**Kick-off: mobile cobot welding station**

Small fabrication shops can't find welders for repeat work, and they can't give up floor space for a fixed cell. We will build them a six-axis collaborative arm with a MIG/MAG torch and a wire feeder on a cart. A welder rolls it to the job, teaches it by hand and moves on. The arm is to be our own. Plan on 300 stations a year, at a works cost below €16,000 with the bought welding set.

**Arm**
- 5 kg at the tool flange, torch included (torch and bracket weigh about 3 kg).
- At least 800 mm from the vertical axis to the wrist, repeating within ±0.1 mm.
- Axes turn at up to 180°/s between seams.
- Tool face to ISO 9409-1-50-4-M6, since customers change tools.
- IP54: grinding dust and spatter are everywhere.
- People work beside it: ISO/TS 15066, with an emergency stop that ends motion, arc and wire.
- Someone will lean on the torch. 150 N across the end of its neck must do no lasting harm.

**Welding**
- The agreed 350 A power source goes on board: 480 x 240 x 400 mm, 30 kg, 14 kVA.
- 380 V three-phase through a 32 A five-pole IEC 60309 plug.
- 1.0 mm wire at 15 m/min or more, from 300 mm, 18 kg spools. One person loads them, so the spool's centre sits 800 to 1,100 mm above the floor.

**Moving it**
- Passes an 800 mm doorway and its sill; no longer than 1.4 m with the arm folded.
- Below 180 kg without wire; handle 700 to 950 mm high.
- Must not tip with the arm and its payload stretched out in any direction.

We have laser cutting, press brakes, lathes, machining centres, saws, welding bays, a coating line, printers and electronics assembly. Regular suppliers do castings, forgings, mouldings, extrusions, gears, springs, heat treatment and plating.

# The design

**What the brief loads**

Two cases size the station. In the first, the arm is stretched level with 5 kg at the flange, which sets the shoulder drive and the tipping moment. In the second, a person pushes 150 N across the end of the torch neck, which sets the torch bracket and tests the wrist. The 18 kg spool adds 180 N at the feeder.

**Where the arm stands**

The spool has to be loaded at waist height, so the feeder goes on top of a cabinet that holds the power source. The arm could stand up there too. A wider cart would still pass the door, but a level upper arm would run with its underside only 93 mm above the cabinet top, and the feeder is more than 250 mm high. The arm would lose one of its sides as well as the back. I put it on a low deck in front, on a 300 mm pedestal. The cabinet then blocks only the rear.

The shoulder sweeps √(204² + 59²) = 212 mm. The pedestal axis stands 220 mm before the cabinet, which leaves 8 mm. That keeps the cart short, but it is a place to trap a finger. The gap has to grow to 120 mm to clear an arm that reaches in, which sets the cabinet back by 112 mm. The elbow can then come down on the cabinet top and swing into the torch cable's guard, and the torch can strike the return clamp, so the layout and the arm's limits have to be worked out together.

Stretched forward, the arm tips about the front wheels with 125 N m, plus 27 kg × 9.81 × 0.113 m = 30 N m for its own offset and about 12 N m for the pedestal. The power source holds back 30 × 9.81 × 0.392 = 115 N m. The steel cart, about 70 kg centred at least 250 mm behind those wheels, adds some 170 N m.

**Links and reach**

The links are 425 and 395 mm, and the wrist offset is 102 mm: 922 mm from J1 to the J6 axis. The upper arm is a turned aluminium tube of 92 mm with a 4 mm wall. Twelve radial M4 screws hold each end. At the 334 N m of a push on the torch the worst one carries 4 × 334 / (12 × 0.085) = 1,310 N, about 150 MPa in shear.

**Two joint sizes, not one or six**

With masses estimated, J2 holds 80 N m with the bare arm level. The payload adds 5 × 9.81 × 0.922 = 45, so 125 N m. One joint size throughout would be simplest, but a large joint weighs about 2.4 kg more than a small one. Three of them at the wrist add 2.4 × 9.81 × (0.82 + 0.82 + 0.92) = 60 N m, which the shoulder motor can't hold. Six sizes would multiply parts and tooling. Two sizes give 900 of each a year.

| | J1 to J3 | J4 to J6 |
|---|---|---|
| Needed, held | 125 N m (J2) | 17 N m at most (estimate) |
| Motor, continuous, through 100:1 at 75 % | 1.7 → 127 N m | 0.42 → 31 N m |
| Gear, rated / peak | 87 / 150 N m | 24 / 54 N m |

J1 is vertical and only accelerates. J3 holds about 51 N m. J2 exceeds its gear's rating, which applies at 2,000 rpm input, but stays below the permitted average of 140 N m. The next smaller gear, rated 7.8 N m with a permitted average of 11, would be too small for the wrist's 17.

The gears are bought strain-wave units, each with a crossed roller bearing that carries the next link. At 180°/s the motor turns at 30 × 100 = 3,000 rpm. A spring-applied brake sits behind each motor. A 19-bit encoder reads the output as well as the motor; one step at 922 mm is 0.011 mm.

**Housings that pay for their patterns**

A large housing milled from solid starts as a 5.3 kg block, most of which becomes chips. Its 110 mm room also lies behind a 102 mm rim. At 900 large and 600 small ones a year the cost target decides for cored A356 castings, treated to T6 before machining because their threads hold the gears. Casting asks for blended branches and 2 mm of stock on machined faces. The forearm is cast the same way, with a 4 mm wall. Flanges, shafts and bearing plates are turned.

A greased felt strip wipes each seam, lip seals keep the grease in, and an O-ring lies under each cap.

**A torch that is live, on an arm that must not be**

A 12 mm phenolic laminate plate separates the torch bracket from the tool flange. Below it hang a mount plate, the keypad case and an aluminium strut with the torch clamp. Mount plate and torch clamp each sit on two dowels, one in a hole and one in a slot. The keypad case between them has none, so the tool point is checked again whenever the case has been off. The 150 N push gives 53 N m at the strut's lower tongue screw, and about 117 MPa there. 6061-T6 yields at roughly 240.

**Feeding the wire**

A 36 mm roll at 180 rpm feeds π × 0.036 × 180 = 20 m/min. The pressure spring's 75 N, on a 72 mm lever against 35 mm, presses the wire with about 155 N. The feed block carries the welding current, so laminate parts insulate it from motor and frame. Hands can reach the live block and its rolls from the open side, from above and from both ends. A hinged cover has to close all of these and still let the wire in and the motor cool; its shape and its lock have to be worked out. The spool arm folds into the frame for travel. Swung back, it puts the spool's centre 944 mm above the floor.

**The cart**

Deck, skirt and cabinet are laser-cut sheet; underframe and handle are sawn tube. They are welded, except for the screwed rear panel and the hinged door, and powder coated. At 300 a year this needs no dies, which serves the cost target. The cabinet is 635 mm long, so the power source stands lengthwise with controller and breakers on a shelf beside it. The castors are bought, with brakes, rated 75 kg each.

**Current, signals and hoses**

The power source draws 14,000 / (√3 × 380) = 21 A. The controller's breaker allows one phase 10 A more, 31 A on the 32 A plug. The arm runs on 48 V. Its power and bus leads pass through the hollow joint shafts, 17 mm in the large ones and 9 mm in the wrist. The 18 mm torch cable can't, so it runs outside and arches over the forearm. The stop's two contacts cut the drive supply and the enable line, close the brakes and drop the power source's contactor, which ends the arc and the feed motor's 24 V, whatever the firmware does.

**Building and servicing it**

The cart is welded, coated and put on its castors. The arm then grows outward from its base. At J1 and J2 the gear is screwed to the link before it, rotor and stator follow, and the next housing slides over. From J3 outward the drive is built on the next link and slides into the housing already in place. Either way it is screwed down from the housing's open end. The drive board goes in last, under the cap, so it comes out first. Torch, feeder, the cabinet's equipment and the cables follow. A thumb screw frees the feed roll, and a latched rear door opens on to the power source's controls.

**Check against the brief**

- 5 kg payload: to be tested, since J2's motor has nothing to spare even with the load's centre at the flange. The wrist's worst angle puts the flange 820 + √(102² + 100²) = 963 mm out, which asks 127 N m. That is all the motor gives without pause, and the arm's masses are estimates. If the weighed arm asks more, J2 needs a stronger motor. A load centred further out has to be lighter. Gear life above the 87 N m rating is to be tested.
- Reach: met, 820 mm to the first wrist axis and 922 mm to the last, against 800 mm.
- 180°/s: met by each axis alone. With the usual winding J1 to J3 would fall to 144°/s at full motor torque, so theirs is made for 180 / 144 = 1.25 times the speed. It draws a quarter more current, 11 × 1.25 = 14 A and 19 A at peak; drive boards, motor leads and plugs are to be tested with it. J1 to J3 together at 87 N m and full speed would take 3 × 87 × 3.14 / 0.75 = 1,090 W, over the controller's 960 W, so it has to slow such moves.
- ±0.1 mm: to be tested.
- IP54: missed at the keypad, whose cover is still open by 0.5 mm round the keys and the display and needs a sealing membrane. The rest of the arm is to be tested.
- Tool face: met, four M6 on 50 mm, a 63 mm rim, a 31.5 mm recess and a 6 mm pin.
- Mains plug: met. Its sleeve is red for 380 V, since blue is the colour for 200 to 250 V.
- ISO/TS 15066: missed at the cabinet's 8 mm gap and beside the open feeder; the arm itself is to be tested. Until the gap is widened, the feeder covered and the outriggers fitted, arm and wire may move only with nobody in reach, which rules out teaching by hand. How lightly the arm follows a hand is then to be tested. A screen against the arc's light and a fume extractor aren't in the model; we have to ask whether the buyer's shops have them.
- Emergency stop: met by the circuit; stopping times to be tested.
- 150 N on the torch: the strut takes it. The copper neck sees 150 × 169 mm = 25 N m and about 49 MPa where it leaves its holder, near the yield of soft copper. So it is made of copper-chromium-zirconium, bent soft and then hardened, which costs more but yields only above 250 MPa. About J4 and J5 the lever is up to 576 mm, so their brakes slip at a nominal 60 N m, near 104 N. That is above the gears' 54 N m peak. With arm and torch stretched out level, those 104 N also add 104 × 1.396 = 145 N m to J2's load, which takes it past its gear's 150 N m peak. All three joints are to be tested. Brakes can hold more than their nominal torque, and the whole push asks a momentary 150 × 0.576 = 86 N m in the wrist and 125 + 150 × 1.396 = 334 N m at J2. The gears are ordered for a momentary 90 and 340 N m. That leaves J2 only 2 % on estimated masses; if the weighed arm uses it up, J2 needs a stronger gear.
- Power source: fits, 480 × 240 × 400 mm in a cabinet of 635 × 630 × 539 mm.
- Wire and spool: met, 20 m/min against 15, and 944 mm within 800 to 1,100.
- Doorway: met by the cart, about 695 mm with castor pedals turned out and the mains plug laid on top. The sill, on 75 mm wheels, is to be tested.
- Length: met by the cart, about 1.21 m over handle and return clamp, or 1.32 m with the cabinet set back. A travel pose that keeps arm and torch within doorway and length is to be tested.
- Mass: about 151 kg by estimate, which leaves 29 kg for the outriggers, the longer deck and the feeder's cover; to be weighed.
- Handle: met, 832 mm within 700 to 950.
- Tipping: met at rest, forward with 167 N m against 285, sideways with 125 − 27 × 9.81 × 0.235 = 63 against about 200. Hard stops are to be tested. Missed when a person leans on the stretched arm: if the wrist's brakes hold, the 150 N add 150 × (1.396 + 0.113) = 226 N m forward, 393 in all against the 115 + 170 = 285 counted above, or at least 285 + 30 × 9.81 × 0.112 = 318 with the cabinet set back. Sideways the push adds 150 × (1.396 − 0.235) = 174 N m, 237 in all, so the cart can tip there too. An arm stretched over a front corner brings that castor close to its 75 kg, and past it where an uneven floor leaves one wheel hanging. For both, the deck needs outriggers that are screwed down before the arm can move and fold away for the doorway; their spread, their hinges and the switch that tells the controller they are down have to be worked out.
- Cost: not costed; it has to be, against the €16,000, before release. Castings, two joint sizes, bought drives and die-free sheet work serve it.

The cabinet's 90 mm vents alone would admit a hand. Each unit behind them has its own closed case, but the cables would lie open to spatter. So a steel wire mesh with 2 mm openings is welded behind the vents before the cart is coated. How warm the power source gets behind it is to be tested.

The model that follows doesn't have the wider gap, the outriggers, the feeder's cover or the keypad's membrane yet. All four must be in it before we can release the station to you.

design.py (build123d, millimetres) builds the pieces and their assembly, and ends with product, the parts list, where each made piece names the folder of its shop programs. Its other words: bodies: what moves as one, the first standing still; joins: how the copies of a body hold; joints: a tree, each at 0 in the pose drawn; stops: copies that meet at the end of a range; couples: gears, screws, belts and cables; rolls: how it runs on the floor; springs: their two ends; cables: drawn only; order: each copy with the way it comes from, and how far; show: about six seconds of the product at work; along: threaded on before the wire is fixed; bends: pressed aside as the other moves; yearly: how many are made in a year; spec: the ratings, loads, sizes and flows of such a product; drives: what moves each axis; tools: tool points with their payload. Part 1 of 5:

FILE: design.py
"""Mobile MIG/MAG station: a six-axis collaborative arm with its torch and wire feeder, on a steel cart."""
from collections import defaultdict
from math import atan2, cos, degrees, radians, sin, tan
from types import SimpleNamespace

from build123d import *


# ---- Arm
UPPER_ARM, FOREARM = 425, 395  # between the axes
POSE = {"J1": -4, "J2": -140, "J3": 98, "J4": -71, "J5": -77, "J6": 35}
TRAVEL = {"J1": (-175, 175), "J2": (-265, 85), "J3": (-160, 160), "J4": (-265, 85), "J5": (-175, 175), "J6": (-175, 175)}
RATIO = 100
SEAM = 0.5  # gap between two links, and the step at it
EDGE = 0.5  # lead-in chamfers
PLAY = 0.04  # off turned registers and bonded seats
PILOT_PLAY = 0.1  # off the pilots that go into a link
TIGHT = 0.012  # on the seats of inner rings: m5
PRESS = 0.04  # on turned seats that are pressed in
STOCK = 2  # on the machined faces of castings
SPIGOT = 4  # length of a pilot
DOWEL, DOWEL_L = 3, 8
SLOT_PLAY = 0.04  # across the slots in which a dowel only clocks a piece
CAP_T, RING_T = 2, 3
BOARD_T = 1.6
STANDOFF_L, CODE_RING_T, READ_GAP = 7, 4, 0.5
READER_FOOT = CODE_RING_T + 2 * READ_GAP
FELT_W, FELT_SQUEEZE = 3, 0.25  # the dust wipers in the seams, and the share of their thickness that they give
SEAL_LIP, SEAL_TIGHT = 1.2, 0.3  # a free lip seal is so much under its shaft and over its seat
MARK_D, MARK_DEPTH, MARK_L = 2.4, 0.7, 4  # zero notches either side of each seam; each pair meets with its axis at 0
SOCKET_MARK, ELBOW_MARK, WRIST_MARK = 270, 0, 180  # their angles on the sockets, and at the forearm's two ends
PITCH = {2: 0.4, 2.5: 0.45, 3: 0.5, 4: 0.7, 5: 0.8, 6: 1, 8: 1.25, 10: 1.5, 12: 1.75}
CLEAR = {2.5: 2.9, 3: 3.4, 4: 4.5, 5: 5.5, 6: 6.6, 8: 9}
HEAD = {2: 3.8, 2.5: 4.5, 3: 5.5, 4: 7, 5: 8.5, 6: 10, 8: 13, 10: 16}
SINK = {2.5: 5, 3: 6, 4: 7.5}
SMALL_KEY_OF = {2.5: 1.5, 3: 2, 4: 2.5, 5: 3, 6: 4, 8: 5}
KEY = {2.5: 2, 3: 2.5, 4: 3, 5: 4, 6: 5, 8: 6, 10: 8}
WASHER_T, WASHER_SINK = 1.6, 13  # ISO 7089 M6, under heads that bear on laminate
KNURLED_NUT = [(10, 6.5), (20, 11.5)]  # DIN 466 M5

# The two joint modules. z runs from the seam, where the output meets the next link, to the cap; the branch points along x.
# J2 holds 80 N m with the bare arm level, 104 with the torch and 125 with 5 kg. Its motor gives 1.7 x 100 x 0.75 = 127 N m without pause;
# its gear is rated 87 N m at 2000 rpm, and bears an average load of 140. The wrist holds 17 N m at most, even with 5 kg on top of the torch.
LARGE = SimpleNamespace(
    name="Large", d=118, length=138, branch_z=72, branch_x=66, blend=5, ring_id=97, cap_screw=3, cap_pcd=109, mark=180,
    mouth=111, room=110, rim=102, rim_l=11, branch_room=106, branch_t=13, wall_t=8, wall_bore=80, cap_ring=99, lid_bore=90,  # housing inside
    screw=4, screws=12, pcd=102, pilot=90, tapped=9, out_screw_l=35, flange_t=6, hub=50, felt=1.5,  # output
    gear="high-torque hat unit 25", gear_od=110, brim_z=9.3, outer_z=28.5, race_d=88, inner_z=30, spline_d=85, spline_z=40, teeth_d=63.5, spline_pcd=77, gear_seal=(84, 94, 5),  # reducer
    plate_d=108, plate_z=49, register=102, mount_pcd=92, mount_screw_l=20, support_pcd=93, support_d=77, support_t=5, support_screw=3,
    stator=70, stack=25, coil=5, stator_rim=2, stator_bore=51, rotor_bore=40, brake_d=72, brake_t=14, brake_pcd=63,
    front=(30, 42, 7), rear=(35, 44, 5), steady=(20, 27, 4), seal=(35, 47, 7), cam_seat=32, shaft_bore=24, tube=22, tube_bore=17,
    wave=SimpleNamespace(d=41.6, bore=35, t=0.5, high=2, newtons=75, sold_for=6004), clip=SimpleNamespace(t=1.5, groove=30.3, slot=1.6, back=3.6, lug=5.2),
    snap=SimpleNamespace(t=1.5, groove=34, slot=1.6, back=2.3),
    board_d=100, board_hole=26, socket_r=44, outlet_r=19, power_d=4.5, bus_d=3,
    rated=87, peak=150, push=340, motor_nm=1.7, brake_nm=2.5, grams=(130, 470, 360, 170, 70, 70, 249, 110, 148, 220, 32))
SMALL = SimpleNamespace(
    name="Small", d=87, length=109, branch_z=50, branch_x=52, blend=7, ring_id=68, cap_screw=2.5, cap_pcd=78, mark=90,
    mouth=80.5, room=78, rim=71, rim_l=10, branch_room=75, branch_t=11, wall_t=6, wall_bore=57, cap_ring=68, lid_bore=65,  # housing inside
    screw=3, screws=12, pcd=74, pilot=54, tapped=8, out_screw_l=30, flange_t=5, hub=38, felt=1,  # output
    gear="hat unit 17", gear_od=80, brim_z=8, outer_z=24, race_d=62, inner_z=25, spline_d=60, spline_z=31, teeth_d=43.2, spline_pcd=54, gear_seal=(59, 68, 5),  # reducer
    plate_d=76, plate_z=38, register=72, mount_pcd=65, mount_screw_l=16, support_pcd=65, support_d=55, support_t=4, support_screw=2.5,
    stator=50, stack=14, coil=4, stator_rim=1.6, stator_bore=35, rotor_bore=27, brake_d=54, brake_t=12, brake_pcd=46,
    front=(20, 32, 7), rear=(25, 32, 4), steady=(12, 18, 4), seal=(25, 35, 5), cam_seat=22, shaft_bore=15.5, tube=14, tube_bore=9,
    wave=SimpleNamespace(d=31.6, bore=26.4, t=0.4, high=1.6, newtons=50, sold_for=6201), clip=SimpleNamespace(t=1.2, groove=21, slot=1.3, back=2.8, lug=4.2),
    snap=SimpleNamespace(t=1.2, groove=24.2, slot=1.3, back=1.75),
    board_d=70, board_hole=16, socket_r=30.5, outlet_r=16, power_d=3, bus_d=2.5,
    rated=24, peak=54, push=90, motor_nm=0.42, brake_nm=0.6, grams=(65, 210, 145, 58, 24, 20, 69, 43, 44, 105, 12))
for j in (LARGE, SMALL):
    j.top = j.length - CAP_T - RING_T
    j.front_z = j.flange_t + j.wave.high
    j.cam_z, j.cam_top = j.inner_z - 2, j.spline_z - 1
    j.wall_z = j.plate_z + j.support_t
    j.stack_z = j.plate_z + 1 + j.coil
    j.end_z = j.stack_z + j.stack + j.coil + 2
    j.rear_z = j.end_z + 2
    j.brake_z = j.rear_z + j.rear[2]
    j.land_z = j.brake_z + j.snap.slot + 2
    j.code_z = j.brake_z + j.brake_t + READ_GAP
    j.steady_z = j.code_z - j.steady[2]
    j.reader_z = j.brake_z + j.brake_t + READER_FOOT
    j.tube_z = j.reader_z + BOARD_T + READ_GAP + CODE_RING_T
    j.board_z = j.reader_z + BOARD_T + STANDOFF_L
    j.brake_seat, j.code_seat, j.tube_seat, j.ring_seat = j.rear[0] - 1, j.rear[0] - 3, j.steady[0], j.steady[0] - 1
    j.abutment = j.rear[1] - 3
    j.felt_z, j.felt_root = j.flange_t - FELT_W - 1, j.mouth - 2 * j.felt * (1 - FELT_SQUEEZE)
    j.code_d = j.code_seat + 12
    j.lead_r = (j.stator + j.stator_bore) / 4 - 0.75
    j.half_step = 180 / j.screws
    j.dowel = Pos(0, j.pcd / 2)
GROOVE = 1.2  # squeezes the static O-rings of 1.5 by a fifth
FLAT = 0.6  # driving flats on the rotor shafts
LEAD_SLOT, LEAD_NOTCH = 5, (16, 8)  # the motor's plug passes the notch
BRAKE_DOWELS_AT = 60
SUPPORT_DOWEL_L, SUPPORT_DOWEL_HOLE, SUPPORT_SLOT_L = 12, 3.2, 4
SOCKET_ANGLE, SOCKET_Y = 16, 8  # harness sockets under and on the drive boards
BRAKE_LEAD, ENCODER_LEAD, TOOL_LEADS_R, TOOL_INLET_Y = 110, 245, 13, 6
LOOP_TURNS, LOOP_SPAN = (35, 56, 36), 40  # of the service loops, degrees round the motor

BASE_D, BASE_H, BASE_FOOT, BASE_NECK, BASE_PCD, BASE_POCKET = 149, 80, 14, 64, 132, 14.3
BASE_WALL, BASE_DOWEL, BASE_SLOT_L, BASE_DOWEL_DEPTH = 9, 8, 10, 10
INLET_Z, INLET_X, INLET_THREAD, INLET_FACE, INLET_L = 34, 64, 20, 25, 24
TUBE_D, COLLAR_H = 92, 25
TUBE_BORE, TUBE_FLANGE, TUBE_FLANGE_T, LIP_D, LIP_H = 84, 112, 9.5, 110.5, 3
TUBE_SEAT, TUBE_SEAT_L, TUBE_END_BORE, TUBE_SCREW_Z = 85, 20, 72, 17.5
COLLAR_WALL, STRETCH = 2.8, 2.3  # the collars' bores are under size and grip the tube
TUBE_L = UPPER_ARM - 2 * LARGE.branch_x
ELBOW_R = LARGE.branch_x
ELBOW_ROWS = [(0, 117), (7, 117), (15, 116.5), (30, 115), (45, 112), (60, 108.5), (75, 105.5), (90, 104)]  # angle round the bend, diameter
FOREARM_WALL = 4

# ---- Tool end; its face is ISO 9409-1-50-4-M6
TOOL_L, TOOL_D, TOOL_HEAD_T, LIGHT_H, LIGHT_ID = 50, 80, 11, 6, 76
ISO_RIM, ISO_PCD, ISO_RECESS, ISO_PIN, ISO_STEP = 63, 50, 31.5, 6, 6
TOOL_PCD, BUTTON_Z = 70, -27
TOOL_ROOM, TOOL_FLOOR, TOOL_BOARD_D, TOOL_BOARD_PCD, TOOL_POST_L = 58, -35, 56, 38, 18
PIPE_D, PIPE_L = 3, 9.5  # light pipes
TOOL_SOCKET_AT, TOOL_BUTTONS_AT, TOOL_SCREWS_AT = 45, (135, 225), 22.5

# ---- Torch, from the tool face; x points to the torch
PLATE_W, PLATE_FRONT, INSULATOR_T, PLATE_T = 84, 45, 12, 6.35
PLATE_SCREWS, INSULATOR_SINK = (32, 68), 7
TORCH_DOWEL, PLATE_DOWELS, FOOT_DOWEL_Y, TONGUE_PLAY = 4, [(0, -34), (0, 34)], 10, 0.06  # they fix the tool point
TORCH_SLOT_L, CLAMP_DOWEL_DEPTH = 5.5, 8
PAD_FRONT, PAD_BACK, PAD_W, PAD_L, PAD_CHAMFER, PAD_COVER_T = 8, -20, 54, 114, 2, 1.52
PAD_TOP = -INSULATOR_T - PLATE_T
PAD_MID = PAD_TOP - PAD_L / 2
PAD_POCKET, PAD_FLOOR, PAD_BOARD, PAD_BOARD_HOLES = (42, 102), 7, (40, 100), (32, 92)
PAD_RELIEF, PAD_RELIEF_Y, PAD_RELIEF_FLOOR = (36, 66), 6, 10.5
PAD_SCREWS = (47, 107)
PAD_MOUNTS, PAD_LEAD = [(-11, -17), (-11, 17)], (0, 44)
DISPLAY_AT, WIDE_KEYS = 39, (20, -29)
SMALL_KEYS = [(y, z) for z in (3, -13) for y in (-9, 9)]
DISPLAY, WIDE_KEY, SMALL_KEY = (24, 17), (26, 12), (13, 11)
TORCH_X, TORCH_D, TORCH_SEAT, TORCH_BORE = 95, 45, 40, 24
CLAMP_TOP, CLAMP_H, CLAMP_D, CLAMP_BACK = -257, 28, 56, 33
SET_SCREWS_AT, SET_SCREW_FACE = (115, 245), 9  # the set screws' angles round the clamp, and their spot faces
STRUT_W, STRUT_TOP_T, STRUT_FOOT_T, STRUT_CHAMFER = 30, 28, 12, 1.5
TONGUE_L, TONGUE_T = 30, 11
NUT_TOP, NUT_H, NUT_D, NUT_THREAD, NUT_GRIP = -69, 30, 54, 42, 15
HOLDER_D, HOLDER_H, HOLDER_SHANK, HOLDER_TURN = 46, 30, 40, 40
SLIT, CLAMP_PINCH, NECK_PINCH = 1.6, (9, 23.5, -20), (5, 12, -16)  # saw cut, and where the heads of the M4 pinch screws bear
CORE_D, CORE_H, NECK_SEAL_Z, JAW_TOP, JAW_ROOT = 32, 22, -5, -9.6, -6  # the brass inside the holder's cover
KEY_PIN_L, KEY_PIN_Z, KEY_SLOT = 6, 3, 6.5  # they clock the neck
NECK_D, NECK_BORE, NECK_STRAIGHT, NECK_R, NECK_ANGLE, NECK_END, NECK_SEAT, SLEEVE_D = 18, 10, 94, 200, 22, 30, 36, 20
NECK_LEAD, NECK_LEAD_ANGLE = 2.5, 15  # the lead-in that opens the neck's O-ring, ISO 3601-2
BAND_D, BAND_Z, NOZZLE_Z = 22, 2, 18  # the dead brass shell of the nozzle's insulator
DIFFUSER_L, DIFFUSER_D, DIFFUSER_SEAT, DIFFUSER_COLLAR, BUSH_L, BUSH_THREAD, SHELL_L = 83, 12, 16, 8, 48, 14, 42
NOZZLE_D, NOZZLE_L, NOZZLE_BORE, NOZZLE_TIP = 23, 90, 20, 16
NOZZLE_GRIP = BUSH_L - NOZZLE_Z
GAS_BORE, GAS_HOLE, GAS_Z = 6.2, 3, BUSH_L + 3
GAS_ROOM = (16, 70)  # diameter and end of the room round the diffuser
HOSE_D = 18

# ---- Cart
PEDESTAL_X = -15  # 220 before the cabinet: the shoulder sweeps a radius of 212
CART_W, DECK_FRONT, DECK_CORNER, DECK_DEPTH = 630, -138, 150, 50
CAB_FRONT, CAB_BACK, CAB_H, CAB_RETURN = 205, 840, 539, 45
DECK_T, SKIRT_T, SHEET_T, THIN_T, PAD_T, DISC_T = 4.76, 3.04, 1.9, 1.52, 9.53, 12.7  # stock gauges
BEND_R = 2
RAIL_W, RAIL_H, RAIL_WALL, RAIL_Y, RAIL_FRONT, CROSS_X = 30, 50, 3, 265, -63, (-48, 65, 450)
RAIL_GAP = 1  # between each end of the rear rail and the skirt
CASTOR_H, CASTOR_D, CASTOR_W, CASTOR_TRAIL, CASTOR_PLATE, CASTOR_HOLES, CASTOR_X = 98, 75, 25, 30, (77, 67), (61.5, 51.5), (68, 712)
DECK_Z = CASTOR_H + PAD_T + RAIL_H + DECK_T
CAB_TOP = DECK_Z + CAB_H
VENT_D, VENT_PITCH, VENT_MID, MESH_T = 90, (170, 130), (520, 274), 1
TOP_HOLES, TOP_HOLE_D = [(276, 150), (364, 150)], 22
FRONT_PORT, PORT_D = (75, 60), 50
REAR_LOW, REAR_MID = 408, 455  # the fixed panel over the door
REAR_PORTS, MAINS_THREAD = [(0, REAR_MID), (-60, REAR_MID)], 25
SWITCH_AT, SWITCH_PLATE, SWITCH_BODY, SWITCH_HOLES = (80, REAR_MID), (64, 6), (58, 50), (48, 48)
SWITCH_BOX_AT, SWITCH_BOX, SWITCH_WALL, LID_T, LID_HOLES, OUTLET_DEPTH = (52, REAR_MID), (160, 80, 97), 2, 3, (148, 68), 74
THROUGH_AT, THROUGH, CLAMP_PITCH = (28, 42), (12, 44, 42), 14  # the N and PE terminals beside the switch
BUTTONS_AT, BUTTON_BOX, BUTTON_HOLES, BUTTON_PITCH, BUTTON_LEAD = (205, REAR_MID), (150, 56, 40), 120, 34, 16
HINGE_D, HINGE_L, HINGE_PIN, HINGE_Y, HINGE_Z, DOOR_EDGE, DOOR_OPEN = 12, 60, (7, 22), 305, (70, 335), 300.5, 238.4
LATCH_AT, LATCH_D, LATCH_FLATS, LATCH_L, LATCH_REACH = (-240, 270), 22, 20, 36, 45
PEDESTAL_D, PEDESTAL_H, PEDESTAL_WALL, DISC_PCD = 194, 300, 5, 168
POST, POST_WALL, POST_H, KNEE_L, GRIP_ARM_L, BAR_D, BAR_X = 40, 2, 631, 55, 160, 32, 965
STOP_AT, STOP_BOX, STOP_HOLES = (-247, 472), (54, 50, 38), 36
SOURCE, SOURCE_AT, SOURCE_HOLES = (480, 240, 400), (490, -100), (230, 270)  # its sockets and controls face the door
WELD_PLUG_D, WELD_PLUG_OUT, WELD_PLUG_TAIL = 30, 40, 55
CONTROLLER, CONTROLLER_HOLES = (245, 180, 44.5), (265, 140)
SHELF, SHELF_AT, SHELF_H, CONTROLLER_X, BREAKER_X, BREAKER_HOLES = (500, 200), (540, 180), 150, -90, 170, 150
EARTH_AT, PANEL_EARTH_AT = (780, 52), (225, REAR_LOW + 12)
PLUG_AT, PLUG_YAW, RETURN_AT = (664, -406), 228, (-132, 172)

# ---- Wire feeder, from its near front corner on the cabinet
FEEDER_AT, FEEDER_YAW = (406, -175), -3
FEEDER_L, FEEDER_W, FEEDER_LOW, FEEDER_FLOOR = 400, 208, 12, 38
FLOOR_T, FLOOR_BEND_R = SKIRT_T, 3.2  # the floor carries the spool's lug
HOOP_L, HOOP_KNEE, HOOP_SLOPE, HOOP_W, HOOP_RADII = 205, 197, 24, 20, (28, 16)
HOOP_PEAK = HOOP_KNEE + HOOP_L * tan(radians(HOOP_SLOPE))
FEEDER_FEET = [(x, y) for x in (75, 365) for y in (18, FEEDER_W - 18)]
APRON_TOP, BRIDGE_X, GRIP_AT, GRIP_D = 58, 117.8, (184, 260), 25
BOX_Y, BOX_W, BOX_KNEE, BOX_SLOPE, BOX_L, BOX_DEPTH = 88, 100, 166, 35, 144, 30
KNOBS_AT, INCH_AT = (34, 106), (66, -24)
WIRE_Y, WIRE_Z, BOSS_W = 45, 118, 24
BLOCK_FACE, BLOCK_WEB, BLOCK_BACK, BLOCK_FRONT, BLOCK_REAR, BLOCK_LOW = 26, 58, 72, 30, 192, 60
BLOCK_SCREWS = [(x, 65) for x in (55, 105)]
ROLL_X, ROLL_D, ROLL_W, IDLER = 145, 36, 12, (10, 30, 9)
WIRE_GROOVE, WIRE_GROOVE_ROOT, WIRE_GROOVE_ANGLE = 0.9, 0.5, 40  # 1.0 mm wire stands 0.4 out of it
HUB_D, HUB_L, SHAFT_D, SHAFT_KEY = 22, 16, 10, (6.5, 3)  # milled way for a key DIN 6885
HUB_CLOSURE = 0.1  # on the laminate hub's bore and keyway, which close as it is pressed into the roll
HUB_BORE = SHAFT_D + HUB_CLOSURE
BLOCK_RIBS, RIB_W, RIB_H = [((38, 64), (104, 64)), ((38, 80), (62, 92)), ((138, 64), (156, 64))], 4, 5
PIVOT_AT, TENSION_X, LEVER_T, LEVER_TOP = (110, 148), 182, 12, 152
LEVER_HEEL, LEVER_OPEN, FORK_W = 20, 45.8, 7.2
SWING_Z, SWING_L, SWING_STEM, SWING_PIN, SWING_THREAD, SWING_OPEN = 104, 78, 7, 6, 16, 145.6
CUP_D, CUP_FLOOR, CUP_DROP, CUP_LIFT = 14, 2, 0.5, 3
MOTOR_AT, MOTOR_D, MOTOR_L = (108, 116), 110, 56
MOTOR_SCREWS = [(82, 88), (122, 72), (80, 146)]
MOTOR_PAD_T, MOTOR_PILOT, MOTOR_COLLAR, MOTOR_BUSH, MOTOR_BUSH_HEAD = 4, 20, (24, 10), 10, (16, 3)  # insulation between motor and feed block
SPOOL_PIVOT, SPOOL_ARM_L, SPOOL_ARM_W, SPOOL_LOCK_R = (350, 70), 175, 30, 36
SPOOL_W, SPOOL_FLANGE, SPOOL_STUD, SPOOL_BOSS_D, SPOOL_BOSS_L = 103, 6, (12, 16), 25, 20
SPOOL_SKEW = 17  # the lug stands askew, so the swing carries the hub sideways, out of the frame and on to the wire's line
SPOOL_FOLDED, SPOOL_SWING = 47, 56  # the arm lies in the frame for travel, and swings back to take a 300 mm spool
LOCK_HUB, LOCK_STUD, LOCK_SEAT, LOCK_TURNS = 14, 20, 3, 3  # the lock's hub sinks into a seat at each end of the swing
CURRENT_AT = (180, WIRE_Z)
GUIDE, GUIDE_MOUTH, OUTLET_GUIDE_L, INLET_GUIDE_L, GUIDE_SCREW_X = (8, 3), 6, 85, 40, 60
TRUMPET_BORE, TRUMPET_R, TRUMPET_ANGLE = 2.5, 8, 38  # the inlet guide's mouth
FOOT_D, FOOT_H, FOOT_TAB, FOOT_TAB_TOP = 20, FEEDER_FLOOR - FLOOR_T, (30, 30), FEEDER_FLOOR - SHEET_T
TIE_HOLES, CHEEK_HOLES = [(32, y - FEEDER_W / 2) for y in (80, 135, 160)], [(18, -14), (130, -14)]
FOOT_BOLTS = [(x, 42) for x in (55, 115)]
FASCIA_T = 0.91
SPRING = {"wire": 1.6, "outer": 11, "active_coils": 4, "free_length": 18, "fitted_length": 15}
VALVE_AT, VALVE_HOLES = (372, 103), 44
STRIP_AT, STRIP, STRIP_HOLES, CLINCH_HOLE = (88, 160), (64, 18, 16), 76, 5.4
STRIP_WAYS, STRIP_ROW = ("trigger", "current", "inch", "voltage", "common", "motor", "24 V", "valve"), 5  # each way has a screw either side of the middle
SHEATH_END = (140, 168, 85)  # the control cable's cores fan out from here
CABLE_NOTCH, CABLE_NOTCH_Y = (70, 16), 75
VALVE_SCREWS = [(VALVE_AT[0], VALVE_AT[1] + side * VALVE_HOLES / 2) for side in (-1, 1)]
STRIP_SCREWS = [(STRIP_AT[0] + side * STRIP_HOLES / 2, STRIP_AT[1]) for side in (-1, 1)]

UP = (Align.CENTER, Align.CENTER, Align.MIN)
DOWN = (Align.CENTER, Align.CENTER, Align.MAX)


def half_section(start, outside, inside=(), edge=EDGE):
    """Half section of a round piece. Steps rise from z = start: (diameter, up to z), or (diameter, end diameter, up to z) for a cone. Square outside corners are chamfered."""
    def side(steps):
        points, z = [], start
        for *d, to in steps:
            points += [Vector(d[0] / 2, z), Vector(d[-1] / 2, to)]
            z = to
        return points

    points = side(outside) + side(inside or [(0, outside[-1][-1])])[::-1]
    points = [p for p, before in zip(points, points[-1:] + points) if (p - before).length > 1e-6]
    points = [p for a, p, b in zip(points[-1:] + points, points, points[1:] + points[:1]) if (p - a).cross(b - p).length > 1e-6]
    corners = []
    for a, p, b in zip(points[-1:] + points, points, points[1:] + points[:1]):
        come, go = (p - a).normalized(), (b - p).normalized()
        size = min(edge, round(0.4 * min((p - a).length, (b - p).length), 1))
        corners += [p - come * size, p + go * size] if size and p.X > 0 and come.cross(go).Z > 0.99 else [p]
    with BuildSketch(Plane.XZ) as section:
        Polygon(*corners, align=None)
    return section.sketch


def turned(start, outside, inside=(), edge=EDGE):
    with BuildPart() as piece:
        revolve(half_section(start, outside, inside, edge), Axis.Z)
    return piece.part


def rounded(points):
    """A polygon of (x, y) corners, or (x, y, radius) where they are round."""
    with BuildSketch() as shape:
        Polygon(*[p[:2] for p in points], align=None)
        for x, y, radius in (p for p in points if len(p) == 3):
            fillet(shape.vertices().sort_by_distance((x, y))[0], radius)
    return shape.sketch


def bent(points, t):
    """Section of bent sheet. It lies left of the path and turns left at each (x, y, inside radius)."""
    path = [Vector(p[:2]) for p in points]
    normals = [(b - a).normalized().rotate(Axis.Z, 90) for a, b in zip(path, path[1:])]
    inner = [p + (m + n) * (t / (1 + m.dot(n))) for p, m, n in zip(path, normals[:1] + normals, normals + normals[-1:])]
    return rounded([(*p[:2], *(r + t for r in p[2:])) for p in points] + [(q.X, q.Y, *p[2:]) for p, q in zip(points, inner)][::-1])


def radial(angle, r, z):
    """A place on a round wall, its z pointing outward."""
    return Rot(0, 0, angle) * Pos(r, 0, z) * Rot(0, 90, 0)


def circle_of(pcd, count, z, first=0):
    return [Rot(0, 0, first + 360 * k / count) * Pos(pcd / 2, 0, z) for k in range(count)]


def corners_of(size):
    return [(x * size[0] / 2, y * size[1] / 2) for x in (-1, 1) for y in (-1, 1)]


# ---------------------------------------------------------------- Links
def branch_face(j):
    return radial(0, j.branch_x, j.branch_z)


WRIST_BARREL = Pos(FOREARM, 0, SMALL.branch_z - ELBOW_R) * Rot(0, 180, 0)  # in the forearm


def tee_body(j, low, high, reach):
    """Barrel and branch with their blend."""
    with BuildPart() as tee:
        with Locations((0, 0, -10)):
            Cylinder(j.d / 2, j.length + 20, rotation=(0, 0, 180), align=UP)
        with BuildSketch(Plane.YZ):
            with Locations(Location((0, j.branch_z), 90)):
                Circle(j.d / 2 - SEAM)
        extrude(amount=reach)
        fillet(tee.edges().filter_by(GeomType.BSPLINE), j.blend)
        split(bisect_by=Plane.XY.offset(low))
        split(bisect_by=Plane.XY.offset(high), keep=Keep.BOTTOM)
    return tee.part


def tee_room(j, stock=0, open_branch=False):
    """The hollow of a barrel and its branch; a ring wall carries the joint module. With stock, as it is cored."""
    wall_top = j.wall_z + j.wall_t
    with BuildPart() as room:
        with BuildSketch(Plane.YZ):
            with Locations(Location((0, j.branch_z), 90)):
                Circle(j.branch_room / 2)
        extrude(amount=j.branch_x + 5 if open_branch else j.branch_x - j.branch_t)
        if not open_branch:
            fillet(room.faces().sort_by(Axis.X)[-1].edges(), 3)
            with Locations(branch_face(j) * Pos(0, 0, stock)):
                Cylinder(j.pilot / 2 - STOCK, j.branch_x / 2, align=DOWN)
        for low, high in ((j.wall_z - STOCK, wall_top + STOCK), (j.top - j.rim_l, j.length)):
            with Locations((0, 0, low)):
                Cylinder(j.room / 2 + 2, high - low, align=UP, mode=Mode.SUBTRACT)
        with BuildSketch(Plane.XZ.rotated((0, 0, 180))):
            rim, bore, mouth = j.rim / 2 - stock, j.wall_bore / 2 - stock, j.mouth / 2 - stock
            corner = (mouth, j.wall_z - stock, 3) if stock else (mouth, j.wall_z)
            seat = [(bore, wall_top + STOCK)] if stock else [(bore, wall_top), (rim, wall_top), (rim, wall_top + STOCK)]
            add(rounded([(0, -stock), (mouth, -stock), corner, (bore, j.wall_z - stock), *seat, (j.room / 2, wall_top + STOCK, 3),
                         (j.room / 2, j.top - j.rim_l, 3), (rim, j.top - j.rim_l), (rim, j.top + stock), (0, j.top + stock)]))
        revolve(axis=Axis.Z)
    return room.part


def barrel_mark(j, angle):
    return Rot(0, 0, angle) * Pos((j.d + MARK_D) / 2 - MARK_DEPTH, 0, SEAM)


def socket_mark(j, angle=SOCKET_MARK):
    return Rot(0, 0, angle) * Pos((j.d + MARK_D) / 2 - SEAM - MARK_DEPTH, 0)


def support_dowel(j, z):
    """One dowel clocks reducer plate, stator support and housing."""
    return Pos(-j.support_pcd / 2, 0, z)


def barrel_cuts(j, mark):
    """Lead-ins of a barrel, its zero mark, the threads for its cap and the holes in its ring wall."""
    with BuildPart() as cuts:
        for d, z, way in ((j.mouth, SEAM, 0), (j.wall_bore, j.wall_z, 0), (j.rim, j.top, 180)):
            with Locations(Pos(0, 0, z) * Rot(way, 0, 180)):
                Cone(d / 2 + EDGE, d / 2 - EDGE, 2 * EDGE, align=UP)
        with Locations(barrel_mark(j, mark)):
            Cylinder(MARK_D / 2, 2 * MARK_L)
        with Locations(circle_of(j.cap_pcd, 4, j.top, 45)):
            Cylinder(j.cap_screw / 2, 7, align=DOWN)
        with Locations(circle_of(j.mount_pcd, j.screws, j.wall_z, j.half_step)):
            Cylinder(1.2 * j.screw / 2, j.wall_t, align=UP)
        with Locations(support_dowel(j, j.wall_z)):
            Cylinder(SUPPORT_DOWEL_HOLE / 2, j.wall_t, align=UP)
    return cuts.part


def socket_cuts(j, mark=SOCKET_MARK):
    """Pilot bore, screw ring and dowel hole of a face that takes a joint's output"""
    with BuildPart() as cuts:
        revolve(half_section(-SPIGOT - 1, [(j.pilot, -EDGE), (j.pilot, j.pilot + 2 * EDGE, 0)], edge=0), Axis.Z)
        with PolarLocations(j.pcd / 2, j.screws, j.half_step):
            Cylinder(j.screw / 2, j.tapped, align=DOWN)
        with Locations(j.dowel):
            Cylinder(DOWEL / 2, DOWEL_L / 2 + 2, align=DOWN)
        with Locations(socket_mark(j, mark)):
            Cylinder(MARK_D / 2, 2 * MARK_L)
    return cuts.part


def housing(j):
    with BuildPart() as tee:
        add(tee_body(j, SEAM, j.top, j.branch_x))
        add(tee_room(j), mode=Mode.SUBTRACT)
        add(barrel_cuts(j, j.mark), mode=Mode.SUBTRACT)
        with Locations(branch_face(j)):
            add(socket_cuts(j), mode=Mode.SUBTRACT)
    return tee.part


def make_large_housing():
    return housing(LARGE)


def make_small_housing():
    return housing(SMALL)


def forearm_body(wall=0):
    """The elbow bend, and the taper from it to the wrist."""
    end, start_d, end_d = FOREARM - SMALL.branch_x, ELBOW_ROWS[-1][1], SMALL.d - SEAM
    with BuildPart() as limb:
        for angle, d in ELBOW_ROWS:
            a = radians(angle)
            with BuildSketch(Plane((ELBOW_R * (1 - cos(a)), 0, -ELBOW_R * sin(a)), (cos(a), 0, sin(a)), (sin(a), 0, -cos(a)))):
                Circle(d / 2 - wall)
        for k in range(1, 15):
            with BuildSketch(Plane((ELBOW_R + (end - ELBOW_R) * k / 14, 0, -ELBOW_R), (0, 0, 1), (1, 0, 0))):
                Circle((start_d + (end_d - start_d) * k / 14) / 2 - wall)
        loft()
    return limb.part


def forearm_room(stock=0):
    with BuildPart() as room:
        add(forearm_body(FOREARM_WALL))
        split(bisect_by=Plane.XY.offset(-LARGE.branch_t), keep=Keep.BOTTOM)
        fillet(room.faces().sort_by(Axis.Z)[-1].edges(), 3)
        with Locations((0, 0, stock)):
            Cylinder(LARGE.pilot / 2 - STOCK, 2 * LARGE.branch_t + stock, align=DOWN)
        with Locations(WRIST_BARREL):
            add(tee_room(SMALL, stock, open_branch=True))
    return room.part


def make_forearm():
    with BuildPart() as forearm:
        add(forearm_body())
        with Locations(WRIST_BARREL):
            add(tee_body(SMALL, SEAM, SMALL.top, SMALL.branch_x + 8))
        add(forearm_room(), mode=Mode.SUBTRACT)
        add(socket_cuts(LARGE, ELBOW_MARK), mode=Mode.SUBTRACT)
        with Locations(WRIST_BARREL):
            add(barrel_cuts(SMALL, WRIST_MARK), mode=Mode.SUBTRACT)
    return forearm.part


def base_section():
    neck = LARGE.d - 2 * SEAM
    return half_section(0, [(BASE_D, BASE_FOOT - 2), (BASE_D, neck, BASE_NECK), (neck, BASE_H)],
                        [(BASE_PCD - 2 * BASE_WALL, INLET_Z + 12), (BASE_PCD - 2 * BASE_WALL, neck - BASE_WALL, BASE_H - LARGE.branch_t), (LARGE.pilot, BASE_H)])


def base_slot():
    """One dowel locates the base in a reamed hole; the other clocks it in this slot, which points at the first"""
    with BuildSketch() as slot:
        with Locations((0, -BASE_PCD / 2)):
            SlotOverall(BASE_SLOT_L, BASE_DOWEL + SLOT_PLAY, rotation=90)
    return slot.sketch


def make_base():
    with BuildPart() as base:
        revolve(base_section(), Axis.Z)
        with BuildSketch(Plane.XY.offset(BASE_FOOT)):  # bolt pockets
            with PolarLocations(BASE_PCD / 2 + 10, 4, 45):
                SlotCenterToCenter(20, BASE_POCKET)
        extrude(amount=BASE_H, mode=Mode.SUBTRACT)
        with PolarLocations(BASE_PCD / 2, 4, 45):
            Hole(CLEAR[8] / 2)
        with Locations((0, BASE_PCD / 2)):
            Hole(BASE_DOWEL / 2, BASE_DOWEL_DEPTH)
        extrude(base_slot(), BASE_DOWEL_DEPTH, mode=Mode.SUBTRACT)
        with Locations(circle_of(LARGE.pcd, LARGE.screws, BASE_H, LARGE.half_step)):
            Hole(LARGE.screw / 2, LARGE.tapped)
        with Locations(Pos(0, 0, BASE_H) * LARGE.dowel):
            Hole(DOWEL / 2, DOWEL_L / 2 + 2)
        with Locations(Pos(0, 0, BASE_H) * socket_mark(LARGE)):
            Hole(MARK_D / 2, MARK_L)
        with Locations(radial(0, INLET_X, INLET_Z)):  # spot face and thread for the arm cable's socket
            Cylinder(INLET_FACE / 2, 15, align=UP, mode=Mode.SUBTRACT)
            Hole(INLET_THREAD / 2, 15)
    return base.part


TUBE_FACES = [Pos(), Pos(0, 0, TUBE_L) * Rot(180, 0, 0)]


def tube_screws(d):
    """They lie under the collars, between the heads of the flange screws"""
    return [radial(360 * k / LARGE.screws, d / 2, TUBE_SCREW_Z) for k in range(LARGE.screws)]


def tube_end_section():
    top = TUBE_FLANGE_T + TUBE_SEAT_L
    return half_section(-SPIGOT, [(LARGE.pilot - PILOT_PLAY, 0), (LIP_D, LIP_H), (TUBE_FLANGE, TUBE_FLANGE_T), (TUBE_SEAT - PLAY, top)], [(TUBE_END_BORE, top)])


def make_tube_end():  # is screwed to its housing before the tube stands in the driver's way
    with BuildPart() as end:
        revolve(tube_end_section(), Axis.Z)
        with PolarLocations(LARGE.pcd / 2, LARGE.screws, LARGE.half_step):
            Hole(CLEAR[LARGE.screw] / 2, TUBE_FLANGE_T)
        with Locations(LARGE.dowel):
            Hole(DOWEL / 2, TUBE_FLANGE_T)
        with Locations(tube_screws(TUBE_SEAT)):
            Hole(4 / 2, 8)
    return end.part


def upper_tube_section():
    end, seat = TUBE_L - TUBE_FLANGE_T, TUBE_FLANGE_T + TUBE_SEAT_L + 1
    return half_section(TUBE_FLANGE_T, [(TUBE_D, end)], [(TUBE_SEAT, seat), (TUBE_BORE, TUBE_L - seat), (TUBE_SEAT, end)])


def make_upper_tube():
    with BuildPart() as tube:
        revolve(upper_tube_section(), Axis.Z)
        with Locations(TUBE_FACES), Locations(tube_screws(TUBE_D + 2 * EDGE)):
            CounterSinkHole(CLEAR[4] / 2, 1.12 * 4 + EDGE, 6, counter_sink_angle=90)
    return tube.part


def collar_section():
    band, neck = TUBE_FLANGE_T + LARGE.screw, TUBE_FLANGE - STRETCH + 2 * COLLAR_WALL
    return half_section(0, [(neck, band + 1), (neck, TUBE_D - STRETCH + 2 * COLLAR_WALL, COLLAR_H)],
                        [(LIP_D - STRETCH, LIP_H), (TUBE_FLANGE - STRETCH, band), (TUBE_FLANGE - STRETCH, TUBE_D - STRETCH, COLLAR_H - 2), (TUBE_D - STRETCH, COLLAR_H)], edge=0)


def make_collar():
    with BuildPart() as collar:
        revolve(collar_section(), Axis.Z)
    return collar.part


# ---------------------------------------------------------------- Joint modules: made pieces
def cap_section(j):
    spigot, groove = j.rim - 0.1, j.rim - 2 * GROOVE
    return half_section(j.top - 5, [(spigot, j.top - 3.5), (groove, j.top - 1.5), (spigot, j.top), (j.d, j.top + CAP_T), (j.ring_id - 0.2, j.length)],
                        [(j.rim - 6, j.top), (j.lid_bore, j.length - CAP_T), (0, j.length)], edge=0.3)


def cap(j):
    with BuildPart() as lid:
        revolve(cap_section(j), Axis.Z)
        with Locations(circle_of(j.cap_pcd, 4, j.top + CAP_T, 45)):
            Hole(CLEAR[j.cap_screw] / 2, CAP_T)
    return lid.part


def cap_ring_section(j):
    return half_section(j.length - RING_T, [(j.d, j.length)], [(j.ring_id, j.length)], edge=0.4)


def cap_ring(j):
    with BuildPart() as ring:
        revolve(cap_ring_section(j), Axis.Z)
        with Locations(circle_of(j.cap_pcd, 4, j.length, 45)):
            CounterSinkHole(CLEAR[j.cap_screw] / 2, 1.12 * j.cap_screw, counter_sink_angle=90)
    return ring.part


def output_flange_section(j):
    """The groove in its rim keeps the seam's felt."""
    top = j.front_z + j.front[2]
    return half_section(-SPIGOT, [(j.pilot - PILOT_PLAY, 0), (j.gear_od, j.felt_z), (j.felt_root, j.felt_z + FELT_W), (j.gear_od, j.flange_t), (j.hub - PLAY, top)],
                        [(j.pilot - 8, -1), (j.tube_seat, j.flange_t), (j.front[1] + PLAY / 2, top)], edge=0.3)


def output_flange(j):
    with BuildPart() as flange:
        revolve(output_flange_section(j), Axis.Z)
        with PolarLocations(j.pcd / 2, j.screws, j.half_step):
            Hole(CLEAR[j.screw] / 2)
        with Locations(j.dowel):
            Hole(DOWEL / 2)
    return flange.part


def output_shaft_section(j):
    return half_section(-1, [(j.tube_seat + PRESS, j.flange_t), (j.tube, j.steady_z - 1), (j.tube_seat - PLAY / 2, j.tube_z - CODE_RING_T), (j.ring_seat - PLAY / 2, j.tube_z)],
                        [(j.tube_bore, j.tube_z)], edge=0.3)


def output_shaft(j):  # lines the rotor for the harness and brings the output's angle back to the encoder
    with BuildPart() as tube:
        revolve(output_shaft_section(j), Axis.Z)
    return tube.part


def rotor_shaft_section(j):
    """Magnets, seal and wave generator go on from the front; the bore's rear end holds the bearing that steadies the output shaft."""
    top = j.code_z + CODE_RING_T
    grooves = [half_section(z, [(d + 1, z + ring.slot)], [(ring.groove, z + ring.slot)], edge=0) for ring, d, z in ((j.clip, j.cam_seat, j.cam_z - j.clip.slot), (j.snap, j.rear[0], j.brake_z))]
    return half_section(j.front_z, [(j.front[0] + TIGHT, j.front_z + j.front[2]), (j.cam_seat - PLAY, j.cam_top),
                                    (j.seal[0], j.plate_z + 1), (j.rotor_bore - PLAY, j.stack_z + j.stack + 2), (j.rotor_bore + 4, j.end_z - 2), (j.rear[0] + 2.2, j.rear_z),
                                    (j.rear[0] - PLAY / 2, j.land_z), (j.brake_seat - PLAY, j.code_z), (j.code_seat - PLAY / 2, top)],
                        [(j.shaft_bore, j.steady_z), (j.steady[1] + PLAY / 2, top)], edge=0.3) - grooves


def shaft_flats(j):
    """Distance from the axis, start and end of the flats that drive the wave generator and the brake disc."""
    return [(j.cam_seat / 2 - FLAT, j.front_z + j.front[2], j.cam_top), (j.brake_seat / 2 - FLAT, j.land_z + 1, j.code_z)]


def rotor_shaft(j):
    with BuildPart() as shaft:
        revolve(rotor_shaft_section(j), Axis.Z)
        for x, low, high in shaft_flats(j):
            with Locations((x, 0, low)):
                Box(2, j.cam_seat, high - low, align=(Align.MIN, Align.CENTER, Align.MIN), mode=Mode.SUBTRACT)
    return shaft.part


def reducer_plate_section(j):
    return half_section(j.spline_z - 2, [(j.plate_d, j.plate_z + 2)], [(j.spline_d, j.spline_z), (j.seal[1] - 4, j.plate_z - j.seal[2]), (j.seal[1], j.plate_z), (j.register, j.plate_z + 2)])


def support_screws(j, z):
    """They hold the stator support on the reducer plate until the housing's screws pass through both."""
    return circle_of(j.support_pcd, 2, z, 90)


def reducer_plate(j):
    with BuildPart() as plate:
        revolve(reducer_plate_section(j), Axis.Z)
        with Locations(circle_of(j.spline_pcd, j.screws, j.plate_z)):
            CounterBoreHole(CLEAR[j.screw] / 2, SINK[j.screw] / 2, j.screw + 0.5)
        with Locations(circle_of(j.mount_pcd, j.screws, j.plate_z, j.half_step)):
            Hole(j.screw / 2)
        with Locations(support_screws(j, j.plate_z)):
            Hole(j.support_screw / 2)
        with Locations(support_dowel(j, j.plate_z)):
            Hole(DOWEL / 2)
    return plate.part


def stator_support_section(j):
    """The groove behind the stator's shoulder lets drills and taps run out. The rear bearing lies on the lip, flush with the face that takes the brake."""
    return half_section(j.plate_z, [(j.register - PLAY, j.wall_z), (j.wall_bore - PILOT_PLAY, j.wall_z + j.wall_t), (j.support_d, j.brake_z)],
                        [(j.stator + 0.05, j.stack_z + j.stack), (j.stator - 2, j.end_z - 3), (j.stator, j.end_z), (j.abutment, j.rear_z), (j.rear[1] + PLAY / 2, j.brake_z)], edge=0.3)


def brake_dowels(j, z):
    """Two dowels centre and clock both the brake and the encoder's reader on the stator support."""
    return circle_of(j.brake_pcd, 2, z, BRAKE_DOWELS_AT)


def lead_notch(j):
    with BuildSketch() as notch:
        with Locations((LEAD_SLOT / 2 - j.lead_r, 0)):
            RectangleRounded(LEAD_NOTCH[0], LEAD_NOTCH[0], 3.5, align=(Align.MAX, Align.CENTER))
    return notch.sketch


def support_slot(j):
    """The register centres the support, so the dowel clocks it in a radial slot."""
    with BuildSketch() as slot:
        with Locations(support_dowel(j, 0)):
            SlotOverall(SUPPORT_SLOT_L, DOWEL + SLOT_PLAY)
    return slot.sketch


def stator_support(j):
    with BuildPart() as support:
        revolve(stator_support_section(j), Axis.Z)
        with Locations(circle_of(j.mount_pcd, j.screws, j.wall_z, j.half_step)):
            Hole(CLEAR[j.screw] / 2)
        with Locations(support_screws(j, j.wall_z)):
            Hole(CLEAR[j.support_screw] / 2)
            Cylinder(SINK[j.support_screw] / 2, j.support_screw + 0.2, align=DOWN, mode=Mode.SUBTRACT)
        with BuildSketch(Plane.XY.offset(j.plate_z)):
            add(support_slot(j))
        extrude(amount=j.support_t, mode=Mode.SUBTRACT)
        with Locations(circle_of(j.brake_pcd, 3, j.brake_z, 90)):
            Hole(3 / 2, j.brake_z - j.end_z)
        with Locations(brake_dowels(j, j.brake_z)):
            Hole(DOWEL / 2, j.brake_z - j.end_z)
        with BuildSketch(Plane.XY.offset(j.brake_z)):
            add(lead_notch(j))
        extrude(amount=j.end_z - LEAD_NOTCH[1] - j.brake_z, mode=Mode.SUBTRACT)
    return support.part


def drive_board(j):
    with BuildPart() as board:
        Cylinder(j.board_d / 2, BOARD_T, align=UP)
        Hole(j.board_hole / 2)
        with PolarLocations(j.brake_pcd / 2, 3, 30):
            Hole(3.2 / 2)
    return board.part


def make_large_cap():
    return cap(LARGE)


def make_small_cap():
    return cap(SMALL)


def make_large_cap_ring():
    return cap_ring(LARGE)


def make_small_cap_ring():
    return cap_ring(SMALL)


def make_large_output_flange():
    return output_flange(LARGE)


def make_small_output_flange():
    return output_flange(SMALL)


def make_large_output_shaft():
    return output_shaft(LARGE)


def make_small_output_shaft():
    return output_shaft(SMALL)


def make_large_rotor_shaft():
    return rotor_shaft(LARGE)


def make_small_rotor_shaft():
    return rotor_shaft(SMALL)


def make_large_reducer_plate():
    return reducer_plate(LARGE)


def make_small_reducer_plate():
    return reducer_plate(SMALL)


def make_large_stator_support():
    return stator_support(LARGE)


def make_small_stator_support():
    return stator_support(SMALL)


def make_large_drive_board():
    return drive_board(LARGE)


def make_small_drive_board():
    return drive_board(SMALL)


# ---------------------------------------------------------------- Joint modules: bought units
def flexspline(j):
    with BuildPart() as hat:
        revolve(half_section(j.flange_t, [(j.gear_od, j.brim_z), (j.teeth_d - 0.6, j.inner_z), (j.teeth_d, j.spline_z - 0.5)],
                             [(j.hub, j.brim_z), (j.teeth_d - 1.8, j.spline_z - 0.5)], edge=0.3), Axis.Z)
        with PolarLocations(j.pcd / 2, j.screws, j.half_step):
            Hole(CLEAR[j.screw] / 2)
    return hat.part


def roller_outer_ring(j):
    mid, (_, seat, depth) = (j.brim_z + j.outer_z) / 2, j.gear_seal
    with BuildPart() as ring:
        revolve(half_section(j.brim_z, [(j.gear_od, j.outer_z)],
                             [(j.race_d, mid - 2.5), (j.race_d, j.race_d + 5, mid), (j.race_d + 5, j.race_d, mid + 2.5), (j.race_d, j.outer_z - depth), (seat, j.outer_z)], edge=0.3), Axis.Z)
        with PolarLocations(j.pcd / 2, j.screws, j.half_step):
            Hole(CLEAR[j.screw] / 2)
    return ring.part


def roller_inner_ring(j):
    """With its row of crossed rollers."""
    mid, d = (j.brim_z + j.outer_z) / 2, j.race_d - 0.1
    with BuildPart() as ring:
        revolve(half_section(j.brim_z + 0.6, [(d, mid - 2.5), (d, d + 5, mid), (d + 5, d, mid + 2.5), (j.gear_seal[0], j.inner_z)], [(j.teeth_d + 2.5, j.inner_z)]), Axis.Z)
        with Locations(circle_of(j.spline_pcd, j.screws, j.inner_z)):
            Hole(j.screw / 2, 8)
    return ring.part


def circular_spline(j):
    with BuildPart() as ring:
        revolve(half_section(j.inner_z, [(j.spline_d - PLAY, j.spline_z)], [(j.teeth_d + 0.3, j.spline_z)], edge=0.3), Axis.Z)
        with Locations(circle_of(j.spline_pcd, j.screws, j.spline_z)):
            Hole(CLEAR[j.screw] / 2)
    return ring.part


def driven_hub(d, bore, low, high):
    """A disc whose bore has a flat, with a lead-in at each end."""
    with BuildPart() as hub:
        with BuildSketch(Plane.XY.offset(low)):
            Circle(d / 2)
            Circle(bore / 2, mode=Mode.SUBTRACT)
            with Locations((bore / 2 - FLAT + PLAY / 2, 0)):
                Rectangle(1, bore / 2, align=(Align.MIN, Align.CENTER))
        extrude(amount=high - low)
        chamfer(hub.edges().filter_by(Plane.XY), 0.3)
    return hub.part


def wave_generator(j):
    return driven_hub(0.72 * j.teeth_d, j.cam_seat, j.cam_z, j.cam_top)

def circlip(j):
    """DIN 471, sprung into its groove."""
    r = j.clip.groove / 2
    with BuildPart() as ring:
        with BuildSketch():
            with Locations((-0.2 * j.clip.back, 0)):
                Circle(r + 0.8 * j.clip.back)
            Rectangle(r + j.clip.lug, 3 * j.clip.lug, align=(Align.MIN, Align.CENTER))
            Circle(r + j.clip.lug, mode=Mode.INTERSECT)
            Circle(r, mode=Mode.SUBTRACT)
            Rectangle(2 * r, j.clip.lug, align=(Align.MIN, Align.CENTER), mode=Mode.SUBTRACT)
            with PolarLocations(r + j.clip.lug / 2, 2, -18, 72):
                Circle(1, mode=Mode.SUBTRACT)
        extrude(amount=j.clip.t)
    return ring.part


def snap_ring(j):
    """Flat wire without lugs, so that it stays inside the bearing's outer ring."""
    with BuildPart() as ring:
        with BuildSketch():
            Circle(j.snap.groove / 2 + j.snap.back)
            Circle(j.snap.groove / 2, mode=Mode.SUBTRACT)
            Rectangle(j.snap.groove, 2 * j.snap.back, align=(Align.MIN, Align.CENTER), mode=Mode.SUBTRACT)
        extrude(amount=j.snap.t)
    return ring.part


def wave_washer(j):
    """Three waves, at their working height."""
    rise = (j.wave.high - j.wave.t) / 2
    with BuildPart() as washer:
        with BuildLine(mode=Mode.PRIVATE):
            rims = [Spline([(Rot(0, 0, a) * Pos(d / 2, 0, rise + rise * cos(radians(3 * a)))).position for a in range(0, 360, 10)], periodic=True) for d in (j.wave.bore, j.wave.d)]
        extrude(Face.make_surface_from_curves(*(rim.edge() for rim in rims)), j.wave.t, dir=(0, 0, 1))
    return washer.part


def flexible_bearing(j):
    bore, d, low, high = 0.72 * j.teeth_d, j.teeth_d - 2, j.inner_z, j.cam_top
    race = (d - bore) / 4
    with BuildPart() as bearing:
        revolve(half_section(low, [(d, high)], [(d - race, high)], edge=0), Axis.Z)
        revolve(half_section(low, [(bore + race, high)], [(bore, high)], edge=0), Axis.Z)
        with Locations(circle_of((d + bore) / 2, 17, (low + high) / 2)):
            Cylinder(0.6 * race, 1.2 * race)
    return bearing.part


def stator_stack(j):
    with BuildPart() as stack:
        with BuildSketch(Plane.XY.offset(j.stack_z)):
            Circle(j.stator / 2)
            Circle(j.stator_bore / 2, mode=Mode.SUBTRACT)
            with PolarLocations(j.stator_bore / 2, 18):
                Rectangle(2.4, 1.2, mode=Mode.SUBTRACT)
        extrude(amount=j.stack)
    return stack.part


def stator_windings(j):
    with BuildPart() as coils:
        for z in (j.stack_z - j.coil, j.stack_z + j.stack):
            revolve(half_section(z, [(j.stator - 2 * j.stator_rim, z + j.coil)], [(j.stator_bore + 2.6, z + j.coil)], edge=1.2), Axis.Z)
    return coils.part


def magnet_rotor(j):
    with BuildPart() as rotor:
        with BuildSketch(Plane.XY.offset(j.stack_z - 2)):
            Circle(j.stator_bore / 2 - 0.6)
            Circle(j.rotor_bore / 2, mode=Mode.SUBTRACT)
            with PolarLocations(j.stator_bore / 2 - 0.6, 20):
                Rectangle(4, 0.5, mode=Mode.SUBTRACT)
        extrude(amount=j.stack + 4)
    return rotor.part


def brake_body(j):
    """Its steel back is the rear bearing's retainer."""
    top, bore = j.brake_z + j.brake_t, j.abutment
    with BuildPart() as brake:
        revolve(half_section(j.brake_z, [(j.brake_d, top - 3), (j.brake_d - 1, top - 2), (j.brake_d, top)], [(bore, top - 5.2), (2 * j.lead_r - 6, top - 1.8), (bore, top)], edge=0.3), Axis.Z)
        with Locations(circle_of(j.brake_pcd, 3, top, 90)):
            Hole(CLEAR[3] / 2)
        with Locations(circle_of(j.brake_pcd, 3, top, 30)):
            Hole(3 / 2, 7)
        with Locations(brake_dowels(j, top)):
            Hole(DOWEL / 2)
        with BuildSketch(Plane.XY.offset(j.brake_z)):  # way for the motor's leads
            with Locations((-j.lead_r - 5, 0)):
                SlotCenterToCenter(10, LEAD_SLOT)
        extrude(amount=j.brake_t, mode=Mode.SUBTRACT)
    return brake.part


def brake_disc(j):
    return driven_hub(2 * j.lead_r - 7, j.brake_seat, j.brake_z + j.brake_t - 5, j.brake_z + j.brake_t - 2)


def encoder_reader(j):
    """A board in its carrier, which reads one magnetic ring on each side."""
    with BuildPart() as reader:
        with BuildSketch(Plane.XY.offset(j.reader_z)):
            Circle(j.brake_d / 2)
            Circle(j.tube_seat / 2 + 1, mode=Mode.SUBTRACT)
            with Locations((-j.lead_r - 5, 0)):
                SlotCenterToCenter(10, 2 * LEAD_SLOT, mode=Mode.SUBTRACT)
        extrude(amount=BOARD_T)
        with Locations(circle_of(j.brake_pcd, 3, j.reader_z, 30)):
            Cylinder(3, READER_FOOT, align=DOWN)
            Hole(CLEAR[3] / 2)
        with Locations(brake_dowels(j, j.reader_z)):
            Cylinder(3, READER_FOOT, align=DOWN)
            Hole(DOWEL / 2)
    return reader.part


def ring_screw(d):
    return radial(0, d / 2, CODE_RING_T / 2)


def code_ring(j, bore):
    """A set screw holds it on its shoulder, so that the reader comes off for service."""
    with BuildPart() as ring:
        revolve(half_section(0, [(j.code_d, CODE_RING_T)], [(bore, CODE_RING_T)], edge=0.1), Axis.Z)
        with Locations(ring_screw(j.code_d)):
            Hole(2 / 2, j.code_d / 2)
    return ring.part


def bearing_ring(size, inner, sunk=0):
    """sunk: how far the seals lie under the faces."""
    bore, d, w = size
    parting = bore + 0.32 * (d - bore)
    if inner:
        return turned(0, [(parting, 0.35 * w), (parting - 1, 0.65 * w), (parting, w)], [(bore, w)], edge=0.1)
    race = [(parting + 0.1, 0.35 * w + PLAY / 2), (parting - 0.96, 0.65 * w - PLAY / 2), (parting + 0.1, w - sunk)]
    land = d + bore - parting
    return turned(0, [(d, w)], [(land, sunk), *race, (land, w)] if sunk else race, edge=0.1)


def lip_seal(size):
    bore, d, w = size
    lip = bore - SEAL_LIP
    return turned(0, [(d + SEAL_TIGHT, w)], [(d - 3, w - 3), (bore + 3, lip, w - 1), (lip, w)], edge=0.3)


def seam_seal(j):  # wipes the barrel's bore and keeps dust from the reducer's own lip seal; at its free thickness
    return turned(0, [(j.felt_root + 2 * j.felt, FELT_W)], [(j.felt_root, FELT_W)], edge=0)


def o_ring(bore):
    with BuildPart() as ring:
        Torus((bore + 1.5) / 2, 1.5 / 2)
    return ring.part


# ---------------------------------------------------------------- Tool end
def tool_head_section():
    return half_section(-TOOL_HEAD_T - 1.5, [(TOOL_ROOM - PLAY, -TOOL_HEAD_T), (TOOL_D, SMALL.d - 2 * SEAM, -6), (SMALL.d - 2 * SEAM, 0)], [(SMALL.pilot + 1, -SPIGOT - 1), (SMALL.pilot, 0)])


def make_tool_head():
    with BuildPart() as head:
        revolve(tool_head_section(), Axis.Z)
        with PolarLocations(SMALL.pcd / 2, SMALL.screws, SMALL.half_step):
            Hole(SMALL.screw / 2, SMALL.tapped)
        with Locations(SMALL.dowel):
            Hole(DOWEL / 2, DOWEL_L / 2 + 2)
        with Locations(socket_mark(SMALL)):
            Hole(MARK_D / 2, MARK_L)
        with Locations(circle_of(TOOL_PCD, 8, -TOOL_HEAD_T, TOOL_SCREWS_AT)):
            Hole(3 / 2, 8)
    return head.part


def light_ring_section():
    return half_section(-TOOL_HEAD_T - LIGHT_H, [(TOOL_D, -TOOL_HEAD_T)], [(LIGHT_ID, -TOOL_HEAD_T)], edge=0.3)


def make_light_ring():
    with BuildPart() as ring:
        revolve(light_ring_section(), Axis.Z)
    return ring.part


def tool_flange_section():
    return half_section(-TOOL_L, [(ISO_RIM - PLAY, ISO_STEP - TOOL_L), (TOOL_D, -TOOL_HEAD_T - LIGHT_H), (LIGHT_ID - 0.1, -TOOL_HEAD_T)],
                        [(ISO_RECESS, ISO_STEP - TOOL_L), (0, TOOL_FLOOR), (TOOL_ROOM, -TOOL_HEAD_T)])


LIGHT_WINDOWS = [radial(45 * k, LIGHT_ID / 2, -TOOL_HEAD_T - 3.9) for k in range(8)]  # a pipe in each, level with a side-firing lamp, leads its light to the ring


def make_tool_flange():
    with BuildPart() as flange:
        revolve(tool_flange_section(), Axis.Z)
        with Locations(circle_of(ISO_PCD, 4, -TOOL_L, 45)):
            Hole(6 / 2, 12.5)
        with Locations((ISO_PCD / 2, 0, -TOOL_L)):
            Hole(ISO_PIN / 2, 8)
        with Locations([at * Rot(180, 0, 0) for at in circle_of(TOOL_PCD, 8, ISO_STEP - TOOL_L, TOOL_SCREWS_AT)]):
            CounterBoreHole(CLEAR[3] / 2, SINK[3] / 2, 9)
        with Locations(circle_of(TOOL_BOARD_PCD, 3, TOOL_FLOOR, 60)):
            Hole(3 / 2, 7.5)
        with Locations(LIGHT_WINDOWS):
            Hole(PIPE_D / 2, 11)
        for angle, thread in ((TOOL_SOCKET_AT, 8), *((a, 12) for a in TOOL_BUTTONS_AT)):
            with Locations(radial(angle, TOOL_D / 2, BUTTON_Z)):
                CounterBoreHole(thread / 2, thread / 2 + 1.5, 1.5, 13)
    return flange.part


def make_tool_board():
    with BuildPart() as board:
        Cylinder(TOOL_BOARD_D / 2, BOARD_T, align=UP)
        with PolarLocations(TOOL_BOARD_PCD / 2, 3, 60):
            Hole(3.2 / 2)
    return board.part


# ---------------------------------------------------------------- Torch and its keypad bracket
def plate_outline():
    r = PLATE_W / 2
    return rounded([(-r, -r, 24), (PLATE_FRONT, -r, 6), (PLATE_FRONT, r, 6), (-r, r, 24)])
